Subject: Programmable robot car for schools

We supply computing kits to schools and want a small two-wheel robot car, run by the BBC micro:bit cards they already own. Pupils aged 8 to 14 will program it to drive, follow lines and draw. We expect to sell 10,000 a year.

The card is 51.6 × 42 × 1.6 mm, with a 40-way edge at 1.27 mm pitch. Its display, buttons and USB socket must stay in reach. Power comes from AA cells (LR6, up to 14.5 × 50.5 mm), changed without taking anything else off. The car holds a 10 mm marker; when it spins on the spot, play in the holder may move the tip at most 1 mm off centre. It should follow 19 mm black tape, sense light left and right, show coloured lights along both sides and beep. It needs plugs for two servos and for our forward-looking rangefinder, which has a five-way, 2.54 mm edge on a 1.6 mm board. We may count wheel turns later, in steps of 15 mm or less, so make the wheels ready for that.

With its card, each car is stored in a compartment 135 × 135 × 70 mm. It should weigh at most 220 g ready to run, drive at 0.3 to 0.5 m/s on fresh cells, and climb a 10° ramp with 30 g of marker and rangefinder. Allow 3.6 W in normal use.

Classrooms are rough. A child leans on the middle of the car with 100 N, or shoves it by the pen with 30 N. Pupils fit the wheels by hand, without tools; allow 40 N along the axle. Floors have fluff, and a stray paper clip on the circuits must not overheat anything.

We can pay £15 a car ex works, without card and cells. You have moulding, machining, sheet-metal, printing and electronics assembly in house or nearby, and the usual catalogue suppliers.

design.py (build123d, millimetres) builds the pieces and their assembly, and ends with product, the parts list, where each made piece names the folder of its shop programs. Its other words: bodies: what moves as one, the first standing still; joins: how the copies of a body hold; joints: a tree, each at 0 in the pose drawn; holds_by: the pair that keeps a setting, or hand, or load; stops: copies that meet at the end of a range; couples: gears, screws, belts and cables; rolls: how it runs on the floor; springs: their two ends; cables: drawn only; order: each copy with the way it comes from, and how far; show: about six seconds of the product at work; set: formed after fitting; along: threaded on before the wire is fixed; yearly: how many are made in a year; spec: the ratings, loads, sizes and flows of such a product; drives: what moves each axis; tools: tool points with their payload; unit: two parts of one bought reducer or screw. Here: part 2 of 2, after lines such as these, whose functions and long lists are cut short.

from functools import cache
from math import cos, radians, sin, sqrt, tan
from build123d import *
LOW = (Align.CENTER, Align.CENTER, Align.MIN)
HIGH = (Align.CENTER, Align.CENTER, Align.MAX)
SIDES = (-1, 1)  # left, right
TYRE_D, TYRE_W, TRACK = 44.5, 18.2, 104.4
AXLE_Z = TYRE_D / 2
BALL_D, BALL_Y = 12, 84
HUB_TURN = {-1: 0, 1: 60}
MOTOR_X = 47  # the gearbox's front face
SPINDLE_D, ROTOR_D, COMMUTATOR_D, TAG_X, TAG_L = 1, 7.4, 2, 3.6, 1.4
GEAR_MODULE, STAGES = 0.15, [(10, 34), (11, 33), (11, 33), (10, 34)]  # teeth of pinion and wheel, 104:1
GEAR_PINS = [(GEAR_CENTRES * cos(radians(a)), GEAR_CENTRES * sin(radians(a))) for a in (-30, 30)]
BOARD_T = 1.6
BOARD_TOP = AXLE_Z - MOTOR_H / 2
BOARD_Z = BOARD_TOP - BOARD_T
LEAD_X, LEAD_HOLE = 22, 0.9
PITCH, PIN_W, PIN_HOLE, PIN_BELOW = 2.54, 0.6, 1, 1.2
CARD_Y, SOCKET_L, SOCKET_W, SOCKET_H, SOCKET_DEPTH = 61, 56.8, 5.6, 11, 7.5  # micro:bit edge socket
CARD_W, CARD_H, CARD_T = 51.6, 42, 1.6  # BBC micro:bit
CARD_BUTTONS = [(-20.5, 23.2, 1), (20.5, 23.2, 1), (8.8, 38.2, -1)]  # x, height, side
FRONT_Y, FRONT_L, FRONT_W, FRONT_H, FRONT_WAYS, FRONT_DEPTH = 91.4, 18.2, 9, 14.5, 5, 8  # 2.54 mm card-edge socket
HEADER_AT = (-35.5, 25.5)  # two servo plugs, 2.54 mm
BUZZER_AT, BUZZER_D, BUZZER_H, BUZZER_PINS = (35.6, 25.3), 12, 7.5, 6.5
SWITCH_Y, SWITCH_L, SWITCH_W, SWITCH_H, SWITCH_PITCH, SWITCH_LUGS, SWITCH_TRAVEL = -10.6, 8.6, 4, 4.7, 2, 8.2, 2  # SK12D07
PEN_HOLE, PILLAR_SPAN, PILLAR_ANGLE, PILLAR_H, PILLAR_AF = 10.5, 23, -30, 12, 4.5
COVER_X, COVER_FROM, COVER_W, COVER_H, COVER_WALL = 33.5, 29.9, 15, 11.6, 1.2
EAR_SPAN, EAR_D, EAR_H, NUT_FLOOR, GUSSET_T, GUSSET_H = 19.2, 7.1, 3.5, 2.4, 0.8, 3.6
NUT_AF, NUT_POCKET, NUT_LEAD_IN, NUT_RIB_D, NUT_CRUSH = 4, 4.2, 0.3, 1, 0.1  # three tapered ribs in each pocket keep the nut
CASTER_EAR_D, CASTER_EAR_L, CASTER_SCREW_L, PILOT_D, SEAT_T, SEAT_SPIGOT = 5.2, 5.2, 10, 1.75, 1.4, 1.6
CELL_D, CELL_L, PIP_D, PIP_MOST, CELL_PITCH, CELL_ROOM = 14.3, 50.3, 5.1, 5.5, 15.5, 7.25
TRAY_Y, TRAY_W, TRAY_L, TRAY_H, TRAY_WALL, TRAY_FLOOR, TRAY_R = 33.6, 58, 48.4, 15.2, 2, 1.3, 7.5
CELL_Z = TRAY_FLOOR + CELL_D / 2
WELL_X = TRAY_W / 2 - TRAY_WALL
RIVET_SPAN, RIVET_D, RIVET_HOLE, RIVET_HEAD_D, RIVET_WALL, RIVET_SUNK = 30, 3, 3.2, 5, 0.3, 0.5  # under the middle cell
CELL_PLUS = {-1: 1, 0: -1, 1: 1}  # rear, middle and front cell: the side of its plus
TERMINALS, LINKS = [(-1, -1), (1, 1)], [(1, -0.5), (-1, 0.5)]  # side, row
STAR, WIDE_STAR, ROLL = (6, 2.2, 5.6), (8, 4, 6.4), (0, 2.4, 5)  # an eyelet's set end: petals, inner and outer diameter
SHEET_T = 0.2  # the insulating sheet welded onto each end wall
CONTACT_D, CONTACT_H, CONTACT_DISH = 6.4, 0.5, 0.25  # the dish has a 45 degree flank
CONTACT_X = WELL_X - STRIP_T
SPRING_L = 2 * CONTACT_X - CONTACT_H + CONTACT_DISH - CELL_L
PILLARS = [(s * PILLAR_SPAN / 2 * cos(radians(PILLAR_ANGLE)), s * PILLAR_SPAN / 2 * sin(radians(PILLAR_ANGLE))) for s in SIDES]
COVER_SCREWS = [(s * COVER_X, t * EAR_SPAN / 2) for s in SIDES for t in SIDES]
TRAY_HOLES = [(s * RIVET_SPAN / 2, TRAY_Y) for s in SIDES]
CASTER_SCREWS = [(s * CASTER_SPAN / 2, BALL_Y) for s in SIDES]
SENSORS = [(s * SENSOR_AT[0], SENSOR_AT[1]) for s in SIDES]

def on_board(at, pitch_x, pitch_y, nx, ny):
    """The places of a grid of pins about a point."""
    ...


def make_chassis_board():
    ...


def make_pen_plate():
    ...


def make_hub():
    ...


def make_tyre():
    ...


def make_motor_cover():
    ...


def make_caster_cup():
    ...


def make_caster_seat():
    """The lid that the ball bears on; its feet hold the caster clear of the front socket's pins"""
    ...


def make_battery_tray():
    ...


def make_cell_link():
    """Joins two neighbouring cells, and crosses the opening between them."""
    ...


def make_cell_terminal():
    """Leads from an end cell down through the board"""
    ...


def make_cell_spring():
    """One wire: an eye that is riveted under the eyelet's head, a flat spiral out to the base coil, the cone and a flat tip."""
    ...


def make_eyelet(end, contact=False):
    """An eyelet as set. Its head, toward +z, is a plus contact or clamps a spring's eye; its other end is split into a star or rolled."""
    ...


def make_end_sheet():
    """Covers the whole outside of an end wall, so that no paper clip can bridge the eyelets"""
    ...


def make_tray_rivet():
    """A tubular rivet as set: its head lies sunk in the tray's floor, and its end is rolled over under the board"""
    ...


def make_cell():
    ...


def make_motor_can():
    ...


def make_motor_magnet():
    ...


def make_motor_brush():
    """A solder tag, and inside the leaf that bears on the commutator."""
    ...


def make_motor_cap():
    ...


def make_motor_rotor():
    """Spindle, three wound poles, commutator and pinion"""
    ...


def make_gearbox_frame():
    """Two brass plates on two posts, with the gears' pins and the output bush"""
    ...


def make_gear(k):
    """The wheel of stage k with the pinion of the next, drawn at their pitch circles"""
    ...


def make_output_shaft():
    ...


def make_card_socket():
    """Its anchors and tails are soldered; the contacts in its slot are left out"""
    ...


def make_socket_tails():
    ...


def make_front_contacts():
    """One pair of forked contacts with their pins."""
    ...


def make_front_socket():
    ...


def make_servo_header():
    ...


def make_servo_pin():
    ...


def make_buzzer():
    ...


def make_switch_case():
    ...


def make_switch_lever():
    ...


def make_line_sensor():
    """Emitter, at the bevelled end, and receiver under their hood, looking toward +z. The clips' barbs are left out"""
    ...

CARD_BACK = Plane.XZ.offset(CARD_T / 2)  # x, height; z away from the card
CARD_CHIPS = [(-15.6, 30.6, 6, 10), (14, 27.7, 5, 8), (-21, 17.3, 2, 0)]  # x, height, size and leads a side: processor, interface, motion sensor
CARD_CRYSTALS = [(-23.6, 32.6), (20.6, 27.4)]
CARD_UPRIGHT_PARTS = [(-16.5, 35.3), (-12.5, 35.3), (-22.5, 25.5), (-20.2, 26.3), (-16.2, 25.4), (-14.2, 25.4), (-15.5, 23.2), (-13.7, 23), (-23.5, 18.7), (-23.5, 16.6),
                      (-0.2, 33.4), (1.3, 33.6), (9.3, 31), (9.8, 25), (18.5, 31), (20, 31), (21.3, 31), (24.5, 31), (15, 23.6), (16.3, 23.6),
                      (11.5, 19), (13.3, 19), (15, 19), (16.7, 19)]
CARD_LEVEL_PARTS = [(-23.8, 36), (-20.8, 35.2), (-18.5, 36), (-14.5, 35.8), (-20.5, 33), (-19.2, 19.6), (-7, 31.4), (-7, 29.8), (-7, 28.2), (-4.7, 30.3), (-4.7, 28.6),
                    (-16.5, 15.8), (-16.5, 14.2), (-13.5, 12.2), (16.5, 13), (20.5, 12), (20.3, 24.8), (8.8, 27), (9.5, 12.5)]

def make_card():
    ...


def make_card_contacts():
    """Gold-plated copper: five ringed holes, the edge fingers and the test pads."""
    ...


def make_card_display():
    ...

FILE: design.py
def make_card_chip_parts():
    """Resistors, capacitors, two crystals and the chips' leads."""
    with BuildPart() as parts:
        with BuildSketch(CARD_BACK):
            with Locations(*CARD_UPRIGHT_PARTS):
                Rectangle(0.55, 1.1)
            with Locations(*CARD_LEVEL_PARTS):
                Rectangle(1.1, 0.55)
            with Locations(*CARD_CRYSTALS):
                Rectangle(2, 2.5)
        extrude(amount=0.5)
        with BuildSketch(CARD_BACK):
            for x, z, size, leads in CARD_CHIPS[:2]:
                with Locations((x, z)):
                    with PolarLocations(size / 2 + 0.25, 4):
                        with GridLocations(0, (size - 1) / leads, 1, leads):
                            Rectangle(0.4, 0.25)
        extrude(amount=0.2)
    return parts.part


def make_card_usb():
    """Micro-B socket, open toward +y."""
    with BuildPart() as usb:
        with BuildSketch(Plane.XZ) as shell:
            Polygon((-3.75, 0), (3.75, 0), (3.75, 1.6), (2.8, 2.6), (-2.8, 2.6), (-3.75, 1.6), align=None)
            fillet(shell.vertices(), 0.4)
        extrude(amount=5.4)
        with BuildSketch(Plane.XZ):
            add(offset(shell.sketch_local, -0.3, mode=Mode.PRIVATE))
            with Locations((0, 1)):
                Rectangle(5, 0.6, mode=Mode.SUBTRACT)
        extrude(amount=4, mode=Mode.SUBTRACT)
        with Locations(*[(s * 2.3, -2.2, 2.6) for s in SIDES]):
            Box(0.8, 1.3, 0.8, mode=Mode.SUBTRACT)
    return usb.part


def make_card_battery_socket():
    """JST PH, two ways, open toward +y."""
    with BuildPart() as socket:
        Box(8, 6, 5.3, align=(Align.CENTER, Align.MAX, Align.MIN))
        with Locations((0, 0, 0.9)):
            Box(5.8, 4.8, 3.6, align=(Align.CENTER, Align.MAX, Align.MIN), mode=Mode.SUBTRACT)
        with Locations(*[(s * 1.9, -4.2, 5.3) for s in SIDES]):
            Box(1, 3.8, 1, mode=Mode.SUBTRACT)
        with Locations(*[(s * 4, 0, 3) for s in SIDES]):
            Box(2.4, 2, 1.4, mode=Mode.SUBTRACT)
    return socket.part


def make_card_switch():
    with BuildPart() as switch:
        with BuildSketch():
            RectangleRounded(6.2, 6.2, 0.4)
        extrude(amount=3.3)
        with GridLocations(4.5, 4.5, 2, 2):
            Cylinder(0.5, 3.6, align=LOW)
        with Locations((0, 0, 2.3)):
            Cylinder(1.75, 1, align=LOW, mode=Mode.SUBTRACT)
    return switch.part


def make_card_button():
    with BuildPart() as button:
        Cylinder(1.75, 2, align=LOW)
        fillet(button.edges().group_by(Axis.Z)[-1], 0.3)
    return button.part


# ---------------------------------------------------------------- standard parts


def make_screw(d, length, head_d, head_h, point=0.25):
    """A pan head with a cross recess."""
    with BuildPart() as screw:
        Cylinder(head_d / 2, head_h, align=LOW)
        fillet(screw.edges().group_by(Axis.Z)[-1], 0.55 * head_h)
        Cylinder(d / 2, length, align=HIGH)
        chamfer(screw.edges().group_by(Axis.Z)[0], point, min(point, 0.4 * d))
        with BuildSketch(Plane.XZ):
            Polygon((-0.12 * head_d, 0.3 * head_h), (0.12 * head_d, 0.3 * head_h), (0.3 * head_d, head_h), (-0.3 * head_d, head_h), align=None)
        blade = extrude(amount=0.07 * head_d, both=True, mode=Mode.PRIVATE)
        with PolarLocations(0, 2, angular_range=180):
            add(blade, mode=Mode.SUBTRACT)
    return screw.part


def make_hexagon(across_flats, height, thread):
    with BuildPart() as hexagon:
        with BuildSketch():
            RegularPolygon(across_flats / 2, 6, major_radius=False)
        extrude(amount=height)
        with BuildSketch(Plane.XZ) as turned:
            Polygon((thread / 2, 0), (0.6 * across_flats, 0), (0.6 * across_flats, height), (thread / 2, height), align=None)
            chamfer(turned.vertices().group_by(Axis.X)[-1], 0.11 * across_flats)
        revolve(axis=Axis.Z, mode=Mode.INTERSECT)
    return hexagon.part


def make_ball():
    with BuildPart() as ball:
        Sphere(BALL_D / 2)
    return ball.part


# ---------------------------------------------------------------- places

FLIP = Rot(180, 0, 0)
TRAY = Pos(0, TRAY_Y, BOARD_TOP)
CASTER = Pos(0, BALL_Y, BALL_D / 2)
CARD = Pos(0, CARD_Y, BOARD_TOP + SOCKET_H - SOCKET_DEPTH)
PEN_PLATE_Z = BOARD_TOP + PILLAR_H
SPRINGS = [(-s, row) for row, s in CELL_PLUS.items()]
PLUSES = [(s, row) for row, s in CELL_PLUS.items()]
ROLLED, WIDE = (-1, 1), (-1, 0)


def axle(side, x):
    """On the axle, z outward and y up."""
    return Plane((side * x, 0, AXLE_Z), x_dir=(0, side, 0), z_dir=(side, 0, 0)).location


def turned(side, x):
    return axle(side, x) * Rot(0, 0, -side * HUB_TURN[side])


def end_wall(side, row, x):
    """On an end wall of the tray, z inward and y up."""
    return TRAY * Plane((side * x, row * CELL_PITCH, CELL_Z), x_dir=(0, -side, 0), z_dir=(-side, 0, 0)).location


def on_card(x, z, side=-1, rise=0):
    """On the card's front (1) or back (-1), z away from it and y up."""
    return CARD * Plane((x, side * (CARD_T / 2 + rise), z), x_dir=(-side, 0, 0), z_dir=(0, side, 0)).location


def top(x, y, rise=0):
    return Pos(x, y, BOARD_TOP + rise)


def under(x, y):
    return Pos(x, y, BOARD_Z) * FLIP


if __name__ == "__main__":
    hub, tyre, cover = make_hub(), make_tyre(), make_motor_cover()
    can, cap, magnet, brush, rotor = make_motor_can(), make_motor_cap(), make_motor_magnet(), make_motor_brush(), make_motor_rotor()
    frame, gears, shaft = make_gearbox_frame(), [make_gear(k) for k in range(3)], make_output_shaft()
    motors = [axle(s, MOTOR_X) for s in SIDES]
    screw, nut, rivet = make_screw(2, 6, 4, 1.6), make_hexagon(NUT_AF, 1.6, 2), make_tray_rivet()
    pillar, pillar_screw, caster_screw = make_hexagon(PILLAR_AF, PILLAR_H, 2.5), make_screw(2.5, 6, 4.5, 1.7), make_screw(2.2, CASTER_SCREW_L, 4.2, 1.6)
    link, terminal, spring, cell, sheet = make_cell_link(), make_cell_terminal(), make_cell_spring(), make_cell(), make_end_sheet()
    eyelet, plus = make_eyelet(STAR), make_eyelet(STAR, contact=True)
    contacts, servo_pin, sensor = make_front_contacts(), make_servo_pin(), make_line_sensor()
    switch, button = make_card_switch(), make_card_button()
    assembly = Compound(children=[
        Pos(0, 0, BOARD_Z) * make_chassis_board(),  # Chassis board-1
        top(0, CARD_Y) * make_card_socket(),  # Card socket-1
        top(0, CARD_Y) * make_socket_tails(),  # Card socket tails-1
        top(0, FRONT_Y) * make_front_socket(),  # Accessory socket-1
        *[top(*at) * contacts for at in on_board((0, FRONT_Y), PITCH, 0, FRONT_WAYS, 1)],  # Accessory contact
        top(*HEADER_AT) * make_servo_header(),  # Servo header-1
        *[top(*at) * servo_pin for at in on_board(HEADER_AT, PITCH, PITCH, 2, 3)],  # Servo pin
        top(*BUZZER_AT) * make_buzzer(),  # Buzzer-1
        top(0, SWITCH_Y) * make_switch_case(),  # Power switch-1
        top(-SWITCH_TRAVEL / 2, SWITCH_Y) * make_switch_lever(),  # Switch lever-1
        *[under(*at) * sensor for at in SENSORS],  # Line sensor
        TRAY * make_battery_tray(),  # Battery tray-1
        *[end_wall(s, 0, TRAY_W / 2 + SHEET_T) * sheet for s in SIDES],  # End sheet
        *[end_wall(s, row, WELL_X) * Rot(0, 0, 90) * link for s, row in LINKS],  # Cell link
        *[end_wall(s, row, WELL_X) * terminal for s, row in TERMINALS],  # Cell terminal
        *[end_wall(*at, CONTACT_X) * plus for at in PLUSES if at != WIDE],  # Contact eyelet
        end_wall(*WIDE, CONTACT_X) * make_eyelet(WIDE_STAR, contact=True),  # Wide contact eyelet-1
        *[end_wall(*at, CONTACT_X) * eyelet for at in SPRINGS if at != ROLLED],  # Star eyelet
        end_wall(*ROLLED, CONTACT_X) * make_eyelet(ROLL),  # Rolled eyelet-1
        *[end_wall(*at, CONTACT_X) * spring for at in SPRINGS],  # Cell spring
        *[end_wall(*at, CONTACT_X - SPRING_L) * cell for at in SPRINGS],  # Cell
        *[m * can for m in motors],  # Motor can
        *[m * cap for m in motors],  # Motor end cap
        *[m * Rot(0, 0, a) * magnet for m in motors for a in (0, 180)],  # Motor magnet
        *[m * Rot(0, 0, a) * brush for m in motors for a in (0, 180)],  # Motor brush
        *[m * rotor for m in motors],  # Motor rotor
        *[m * frame for m in motors],  # Gearbox frame
        *[m * Pos(GEAR_PINS[0]) * gears[0] for m in motors],  # First gear
        *[m * Pos(GEAR_PINS[1]) * gears[1] for m in motors],  # Second gear
        *[m * Pos(GEAR_PINS[0]) * gears[2] for m in motors],  # Third gear
        *[turned(s, MOTOR_X) * shaft for s in SIDES],  # Output shaft
        *[top(s * COVER_X, 0) * Rot(0, 0, 90 - s * 90) * cover for s in SIDES],  # Motor cover
        *[under(*at) * screw for at in COVER_SCREWS],  # Cover screw, nylon patch
        *[top(*at, NUT_FLOOR) * nut for at in COVER_SCREWS],  # Cover nut
        *[top(*at, TRAY_FLOOR - RIVET_SUNK) * rivet for at in TRAY_HOLES],  # Tray rivet
        *[turned(s, TRACK / 2) * hub for s in SIDES],  # Hub
        *[turned(s, TRACK / 2) * tyre for s in SIDES],  # Tyre
        CASTER * make_caster_seat(),  # Caster seat-1
        CASTER * make_caster_cup(),  # Caster cup-1
        CASTER * make_ball(),  # Caster ball-1
        *[top(*at) * caster_screw for at in CASTER_SCREWS],  # Caster screw
        *[top(*at) * pillar for at in PILLARS],  # Pillar
        Pos(0, 0, PEN_PLATE_Z) * Rot(0, 0, PILLAR_ANGLE) * make_pen_plate(),  # Pen plate-1
        *[under(*at) * pillar_screw for at in PILLARS],  # Pillar screw, nylon patch
        *[top(*at, PILLAR_H + BOARD_T) * pillar_screw for at in PILLARS],  # Pillar screw, nylon patch
        CARD * make_card(),  # Controller card-1
        CARD * make_card_contacts(),  # Card contacts-1
        CARD * make_card_display(),  # Card display-1
        CARD * make_card_chip_parts(),  # Card chip parts-1
        on_card(0, CARD_H + 0.6) * make_card_usb(),  # Card USB socket-1
        on_card(18.5, CARD_H - 0.6) * make_card_battery_socket(),  # Card battery socket-1
        *[on_card(*at) * switch for at in CARD_BUTTONS],  # Card switch
        *[on_card(*at, 2.3) * button for at in CARD_BUTTONS],  # Card button
    ])

GEARMOTOR = "N20 DC gear motor 6 V 200 rpm, spur gearbox 104:1, 3 mm D shaft"
MICROBIT = "BBC micro:bit V1.5 controller board, 3.3 V"
CARD_SOCKET = "micro:bit edge socket, 40 ways, upright SMD"
FRONT_SOCKET = "card-edge socket 2 x 5, 2.54 mm"
HEADER = "pin header 2 x 3, 2.54 mm"
HOLDER = "battery holder 3 x AA, open, 58 x 48 x 15, PCB pins"
SWITCH = "slide switch SK12D07, 0.3 A"
BLACK, WHITE = "#151516 plastic", "#eeeaea plastic"
MOTOR_PARTS = ["Motor can", "Motor end cap", "Motor rotor", "Gearbox frame", "First gear", "Second gear", "Third gear", "Output shaft"]
CARD_SOLDERED = ["Card display-1", "Card chip parts-1", "Card USB socket-1", "Card battery socket-1", "Card switch-1", "Card switch-2", "Card switch-3"]
WHEELS = [("left", -1, 1), ("right", 1, 2)]  # name, side, copy
TRAIN = [("rotor", "Motor rotor", (0, 0)), ("first gear", "First gear", GEAR_PINS[0]), ("second gear", "Second gear", GEAR_PINS[1]),
         ("third gear", "Third gear", GEAR_PINS[0]), ("wheel", "Output shaft", (0, 0))]
UP, DOWN = [0, 0, 1], [0, 0, -1]


def copies(name, count, first=1):
    return [f"{name}-{k}" for k in range(first, first + count)]


def point(place, *local):
    return list((place * Pos(*local)).position)


def unit(name, finish, material, grams):
    return {"bought": name, "finish": finish, "material": material, "grams": grams}


HOLDER_PARTS = ["Battery tray-1", *copies("Cell link", 2), *copies("Cell terminal", 2), *copies("Cell spring", 3), *copies("Contact eyelet", 2),
                "Wide contact eyelet-1", *copies("Star eyelet", 2), "Rolled eyelet-1"]

product = {
    "name": "Two-wheel educational robot car",
    "yearly": 10000,
    "pieces": {
        "Chassis board": {"folder": "chassis_board", "material": "FR4", "finish": "#1b1c1f paint"},
        "Pen plate": {"folder": "pen_plate", "material": "FR4", "finish": "#1b1c1f paint"},
        "Hub": {"folder": "hub", "material": "ABS", "finish": WHITE},
        "Tyre": {"folder": "tyre", "material": "rubber NR", "finish": "black rubber"},
        "Motor cover": {"folder": "motor_cover", "material": "ABS", "finish": BLACK},
        "Caster cup": {"folder": "caster_cup", "material": "acetal (POM)", "finish": WHITE},
        "Caster seat": {"folder": "caster_seat", "material": "acetal (POM)", "finish": WHITE},
        "Battery tray": unit(HOLDER, BLACK, "PP", 7.5),
        "Cell link": unit(HOLDER, "nickel", "steel", 0.17),
        "Cell terminal": unit(HOLDER, "nickel", "steel", 0.12),
        "Cell spring": unit(HOLDER, "nickel", "spring steel", 0.14),
        "Contact eyelet": unit(HOLDER, "nickel", "brass C260", 0.2),
        "Wide contact eyelet": unit(HOLDER, "nickel", "brass C260", 0.2),
        "Star eyelet": unit(HOLDER, "nickel", "brass C260", 0.18),
        "Rolled eyelet": unit(HOLDER, "blackened steel", "brass C260", 0.18),
        "End sheet": unit("die-cut polypropylene sheet 0.2 mm", BLACK, "PP", 0.13),
        "Tray rivet": {"bought": "tubular rivet DIN 7340 A 3 x 0.3 x 4", "material": "brass C260", "finish": "nickel", "set": True},
        "Cell": {"bought": "CELL AA", "finish": "#232325 paint", "grams": 23.5},
        "Motor can": unit(GEARMOTOR, "zinc steel", "steel", 2.3),
        "Motor end cap": unit(GEARMOTOR, BLACK, "PA6", 0.3),
        "Motor magnet": unit(GEARMOTOR, "dark grey paint", "ferrite", 0.6),
        "Motor brush": unit(GEARMOTOR, "tin", "phosphor bronze", 0.03),
        "Motor rotor": unit(GEARMOTOR, "copper", "steel", 2.2),
        "Gearbox frame": unit(GEARMOTOR, "brass", "brass", 2),
        "First gear": unit(GEARMOTOR, "brass", "brass", 0.2),
        "Second gear": unit(GEARMOTOR, "steel", "steel", 0.2),
        "Third gear": unit(GEARMOTOR, "steel", "steel", 0.2),
        "Output shaft": unit(GEARMOTOR, "steel", "steel", 0.9),
        "Card socket": unit(CARD_SOCKET, "#26272a plastic", "LCP", 4.9),
        "Card socket tails": unit(CARD_SOCKET, "tin", "phosphor bronze", 0.06),
        "Accessory socket": unit(FRONT_SOCKET, BLACK, "PBT-GF30", 2),
        "Accessory contact": unit(FRONT_SOCKET, "gold", "phosphor bronze", 0.1),
        "Servo header": unit(HEADER, BLACK, "PBT-GF30", 0.15),
        "Servo pin": unit(HEADER, "tin", "brass", 0.04),
        "Buzzer": unit("magnetic buzzer 12 mm, 5 V 30 mA", BLACK, "PBT-GF30", 1.6),
        "Power switch": unit(SWITCH, "nickel", "steel", 0.4),
        "Switch lever": unit(SWITCH, BLACK, "acetal (POM)", 0.05),
        "Line sensor": unit("TCRT5000 reflective infrared sensor", BLACK, "PC", 0.35),
        "Controller card": unit(MICROBIT, "#131315 paint", "FR4", 6.5),
        "Card contacts": unit(MICROBIT, "gold", "copper", 0.15),
        "Card USB socket": unit(MICROBIT, "stainless steel", "stainless steel 304", 0.25),
        "Card battery socket": unit(MICROBIT, "#efe6cf plastic", "PA6", 0.3),
        "Card switch": unit(MICROBIT, "#9a8680 paint", "PA6", 0.2),
        "Card button": unit(MICROBIT, BLACK, "PA6", 0.02),
        "Card display": unit(MICROBIT, "#d8d4d0 plastic", "epoxy", 0.04),
        "Card chip parts": unit(MICROBIT, "#cfc6b4 plastic", "ceramic", 0.08),
        "Caster ball": {"bought": "BALL 12", "finish": "chrome"},
        # A dry patch locks the machine screws, as liquid thread lock cracks ABS
        "Cover screw, nylon patch": {"bought": "ISO7045 M2x6", "finish": "nickel"},
        "Cover nut": {"bought": "ISO4032 M2", "finish": "nickel"},
        "Caster screw": {"bought": "thread-forming screw for plastics 2.2 x 10, pan head, cross recess, blunt end", "material": "steel", "finish": "nickel",
                         "threads": [{"male": True, "d": 2.2, "pitch": -0.98, "from": [0, 0, 0], "to": [0, 0, -CASTER_SCREW_L]}]},
        "Pillar": {"bought": "hexagon spacer M2.5 x 12, tapped through", "material": "brass C360", "finish": "brass",
                   "threads": [{"male": False, "d": 2.5, "pitch": 0.45, "from": [0, 0, 0], "to": [0, 0, PILLAR_H]}]},
        "Pillar screw, nylon patch": {"bought": "JIS B1111 pan head screw M2.5 x 6, cross recess", "material": "steel", "finish": "nickel",
                         "threads": [{"male": True, "d": 2.5, "pitch": 0.45, "from": [0, 0, 0], "to": [0, 0, -6]}]},
    },
    "bodies": {
        "chassis": ["Chassis board-1"],
        **{f"{name} wheel": [f"Output shaft-{n}", f"Hub-{n}", f"Tyre-{n}"] for name, s, n in WHEELS},
        **{f"{name} {part}": [f"{piece}-{n}"] for name, s, n in WHEELS for part, piece, _ in TRAIN[:-1]},
        "ball": ["Caster ball-1"],
        "switch lever": ["Switch lever-1"],
    },
    # The covers' screws draw the ears down onto the board with 0.06 N m over the patch's drag (150 N, 16 MPa under the nut).
    "joins": [
        *[[c, "Chassis board-1", "solder"] for c in ["Card socket-1", "Card socket tails-1", "Buzzer-1", "Power switch-1", *copies("Line sensor", 2),
                                                     *copies("Accessory contact", FRONT_WAYS), *copies("Servo pin", 6), *copies("Cell terminal", 2)]],
        *[[c, "Chassis board-1", "solder"] for c in ("Accessory socket-1", "Servo header-1")],  # these housings hang on their soldered pins
        *[[rivet, c, "stake"] for rivet in copies("Tray rivet", 2) for c in ("Battery tray-1", "Chassis board-1")],
        *[[sheet, "Battery tray-1", "weld"] for sheet in copies("End sheet", 2)],  # by heat, round the edge
        *[[cell, "Battery tray-1", "snap"] for cell in copies("Cell", 3)],  # the outer cells under the clips, the middle one under the dividers' lips
        *[[nut, f"Motor cover-{n}", "press"] for n in (1, 2) for nut in copies("Cover nut", 2, 2 * n - 1)],
        ["Controller card-1", "Card socket-1", "press"],  # the socket's sprung contacts grip the card, which pulls out by hand
        *[[c, "Controller card-1", "solder"] for c in CARD_SOLDERED],
        *[[f"Card button-{n}", f"Card switch-{n}", "crimp"] for n in (1, 2, 3)],  # each moves, captive under its switch's staked lid
        *[[f"Hub-{n}", f"Output shaft-{n}", "press"] for n in (1, 2)],
        *[[f"Tyre-{n}", f"Hub-{n}", "snap"] for n in (1, 2)],  # stretched over the lugs
    ],
    "joints": [
        *[{"name": f"{name} {part}", "type": "hinge", "on": "chassis", "moves": f"{name} {part}", "at": point(axle(s, MOTOR_X), *at, 0), "axis": [-1, 0, 0]}
          for name, s, n in WHEELS for part, _, at in TRAIN[::-1]],
        {"name": "caster", "type": "ball", "on": "chassis", "moves": "ball", "at": point(CASTER, 0, 0, 0), "axis": [-1, 0, 0]},
        {"name": "power", "type": "slide", "on": "chassis", "moves": "switch lever", "at": [0, SWITCH_Y, BOARD_TOP + SWITCH_H / 2], "axis": [1, 0, 0],
         "range": [0, SWITCH_TRAVEL], "holds_by": ["Switch lever-1", "Power switch-1"]},
    ],
    "stops": [{"joint": "power", "at": end, "between": ["Switch lever-1", "Power switch-1"]} for end in (0, SWITCH_TRAVEL)],
    "couples": [{"follows": f"{name} {fast[0]}", "drive": f"{name} {slow[0]}", "ratio": -wheel / pinion, "between": [f"{fast[1]}-{n}", f"{slow[1]}-{n}"], "unit": True}
                for name, s, n in WHEELS for fast, slow, (pinion, wheel) in list(zip(TRAIN, TRAIN[1:], STAGES))[::-1]],
    # At 4.5 V the gearmotor runs free at 150 rpm and stalls at 0.07 N m and 0.5 A, as such motors do; shorting its winding brakes it.
    "drives": [{"joint": f"{name} wheel", "by": [f"Motor can-{n}", f"Motor rotor-{n}"], "rated": 0.02, "peak": 0.07, "speed": 900, "brake": False} for name, s, n in WHEELS],
    "rolls": {"along": [0, 1, 0], "wheels": [[f"{name} wheel", f"Tyre-{n}"] for name, s, n in WHEELS] + [["caster.turn", "Caster ball-1"]]},
    "tools": [{"on": "Pen plate-1", "at": [0, 0, PEN_PLATE_Z + BOARD_T], "payload_kg": 0.03}],
    "springs": [{"copy": f"Cell spring-{k + 1}", "from": ["chassis", point(end_wall(*at, CONTACT_X), 0, 0, 0)], "to": ["chassis", point(end_wall(*at, CONTACT_X), 0, 0, SPRING_L)]}
                for k, at in enumerate(SPRINGS)],
    # VBAT: three AA cells, 4.5 V, 0.8 A at most in use and 1.5 A with both motors stalled. The 1.5 A resettable fuse F1 stands
    # at the holder's minus pin, between it and ground, so that every short to ground passes through it, switched on or off.
    # The bare joints between that pin and F1 are covered with epoxy resin, as a short to them would bypass F1; its body stays free.
    # VCC: VBAT through the MOSFETs Q1 (against reversed cells) and Q5, whose gates the slide switch SW1, the only stop, turns on.
    # It feeds the bridge U1 (DRV8833PW, 0.5 A a motor, 2 A at peak), twelve RGB LEDs and their buffer U7, the buzzer, the servo header, the front socket and U2.
    # +3V3: the regulator U2, 0.5 A, feeds the card, the line sensors with their trigger U4 and expander U3, and the light sensors.
    # Left motor: bridge A from P16 and P8; right motor: bridge B from P14 and P12; each by two bare leads. There are no brakes or encoders.
    # The motors face opposite ways, so OUT1 goes to the left motor's minus tag and the right motor's plus tag: P16 and P14 high drive forward.
    "cables": [{"d": 0.6, "finish": "tin", "through": [["chassis", [s * LEAD_X, t * TAG_X, AXLE_Z], DOWN], ["chassis", [s * LEAD_X, t * TAG_X, BOARD_TOP], DOWN]]}
               for s in SIDES for t in SIDES],
    "order": [
        {"put": ["Chassis board-1"]},
        {"put": ["Card socket-1", "Card socket tails-1"], "from": UP, "travel": 15},
        {"put": copies("Line sensor", 2), "from": DOWN, "travel": 10},
        {"put": ["Accessory socket-1", *copies("Accessory contact", FRONT_WAYS)], "from": UP, "travel": 10},
        {"put": ["Servo header-1", *copies("Servo pin", 6)], "from": UP, "travel": 10},
        {"put": ["Power switch-1", "Switch lever-1"], "from": UP, "travel": 10},
        {"put": ["Buzzer-1"], "from": UP, "travel": 10},
        {"group": "holder", "steps": [
            {"put": HOLDER_PARTS},
            *[{"put": [f"End sheet-{n}"], "from": [s, 0, 0], "travel": 10} for name, s, n in WHEELS],
        ]},
        {"put": ["@holder"], "from": UP, "travel": 25},
        {"put": copies("Tray rivet", 2), "from": UP, "travel": 20},
        # Each motor is laid with its plus tag at the board's cross: the left one's in front, the right one's behind.
        *[{"put": [f"{piece}-{n}" for piece in MOTOR_PARTS] + copies("Motor magnet", 2, 2 * n - 1) + copies("Motor brush", 2, 2 * n - 1), "from": UP, "travel": 20} for n in (1, 2)],
        *[step for name, s, n in WHEELS for step in (
            {"group": f"{name} cover", "steps": [{"put": [f"Motor cover-{n}"]}, {"put": copies("Cover nut", 2, 2 * n - 1), "from": UP, "travel": 15}]},
            {"put": [f"@{name} cover"], "from": UP, "travel": 20},
            {"put": copies("Cover screw, nylon patch", 2, 2 * n - 1), "from": DOWN, "travel": 10})],
        {"group": "caster", "steps": [
            {"put": ["Caster cup-1"]},
            {"put": ["Caster ball-1"], "from": UP, "travel": 15},
            {"put": ["Caster seat-1"], "from": UP, "travel": 8},
        ]},
        {"put": ["@caster"], "from": DOWN, "travel": 15},
        {"put": copies("Caster screw", 2), "from": UP, "travel": 20},
        {"put": copies("Pillar", 2), "from": UP, "travel": 15},
        {"put": copies("Pillar screw, nylon patch", 2), "from": DOWN, "travel": 10},
        {"put": ["Pen plate-1"], "from": UP, "travel": 10},
        {"put": copies("Pillar screw, nylon patch", 2, 3), "from": UP, "travel": 10},
        *[step for name, s, n in WHEELS for step in (
            {"group": f"{name} wheel", "steps": [{"put": [f"Hub-{n}"]}, {"put": [f"Tyre-{n}"], "from": [s, 0, 0], "travel": 20}]},
            {"put": [f"@{name} wheel"], "from": [s, 0, 0], "travel": 20})],
        # Each cell slides down its ramp, which pushes it against its spring until the pip drops into the contact's dish.
        *[{"put": [f"Cell-{k + 1}"], "path": [[s * (CONTACT_DISH + 0.05), 0, 0], [0, 0, 20]]} for k, (s, row) in enumerate(SPRINGS)],
        {"put": ["Controller card-1", "Card contacts-1", *CARD_SOLDERED, *copies("Card button", 3)], "from": UP, "travel": 15},
    ],
    "show": [
        {"move": {"power": SWITCH_TRAVEL}, "seconds": 0.5},
        {"light": True, "seconds": 0.5},
        {"move": {"roll": 280}, "seconds": 2},
        {"move": {"roll": -70}, "seconds": 2.2},
        {"move": {"roll": 0}, "seconds": 0.8},
    ],
    "spec": {"size": [124, 120, None], "grams": 197, "volts": 4.5, "watts": 3.6,
             "loads": [{"on": "Battery tray-1", "newtons": 100, "way": DOWN},  # a child leans on it
                       {"on": "Pen plate-1", "newtons": 30, "way": [0, 1, 0]},  # it is pushed by its pen
                       {"on": "Hub-2", "newtons": 40, "way": [-1, 0, 0]}]},  # a wheel is pressed on
}
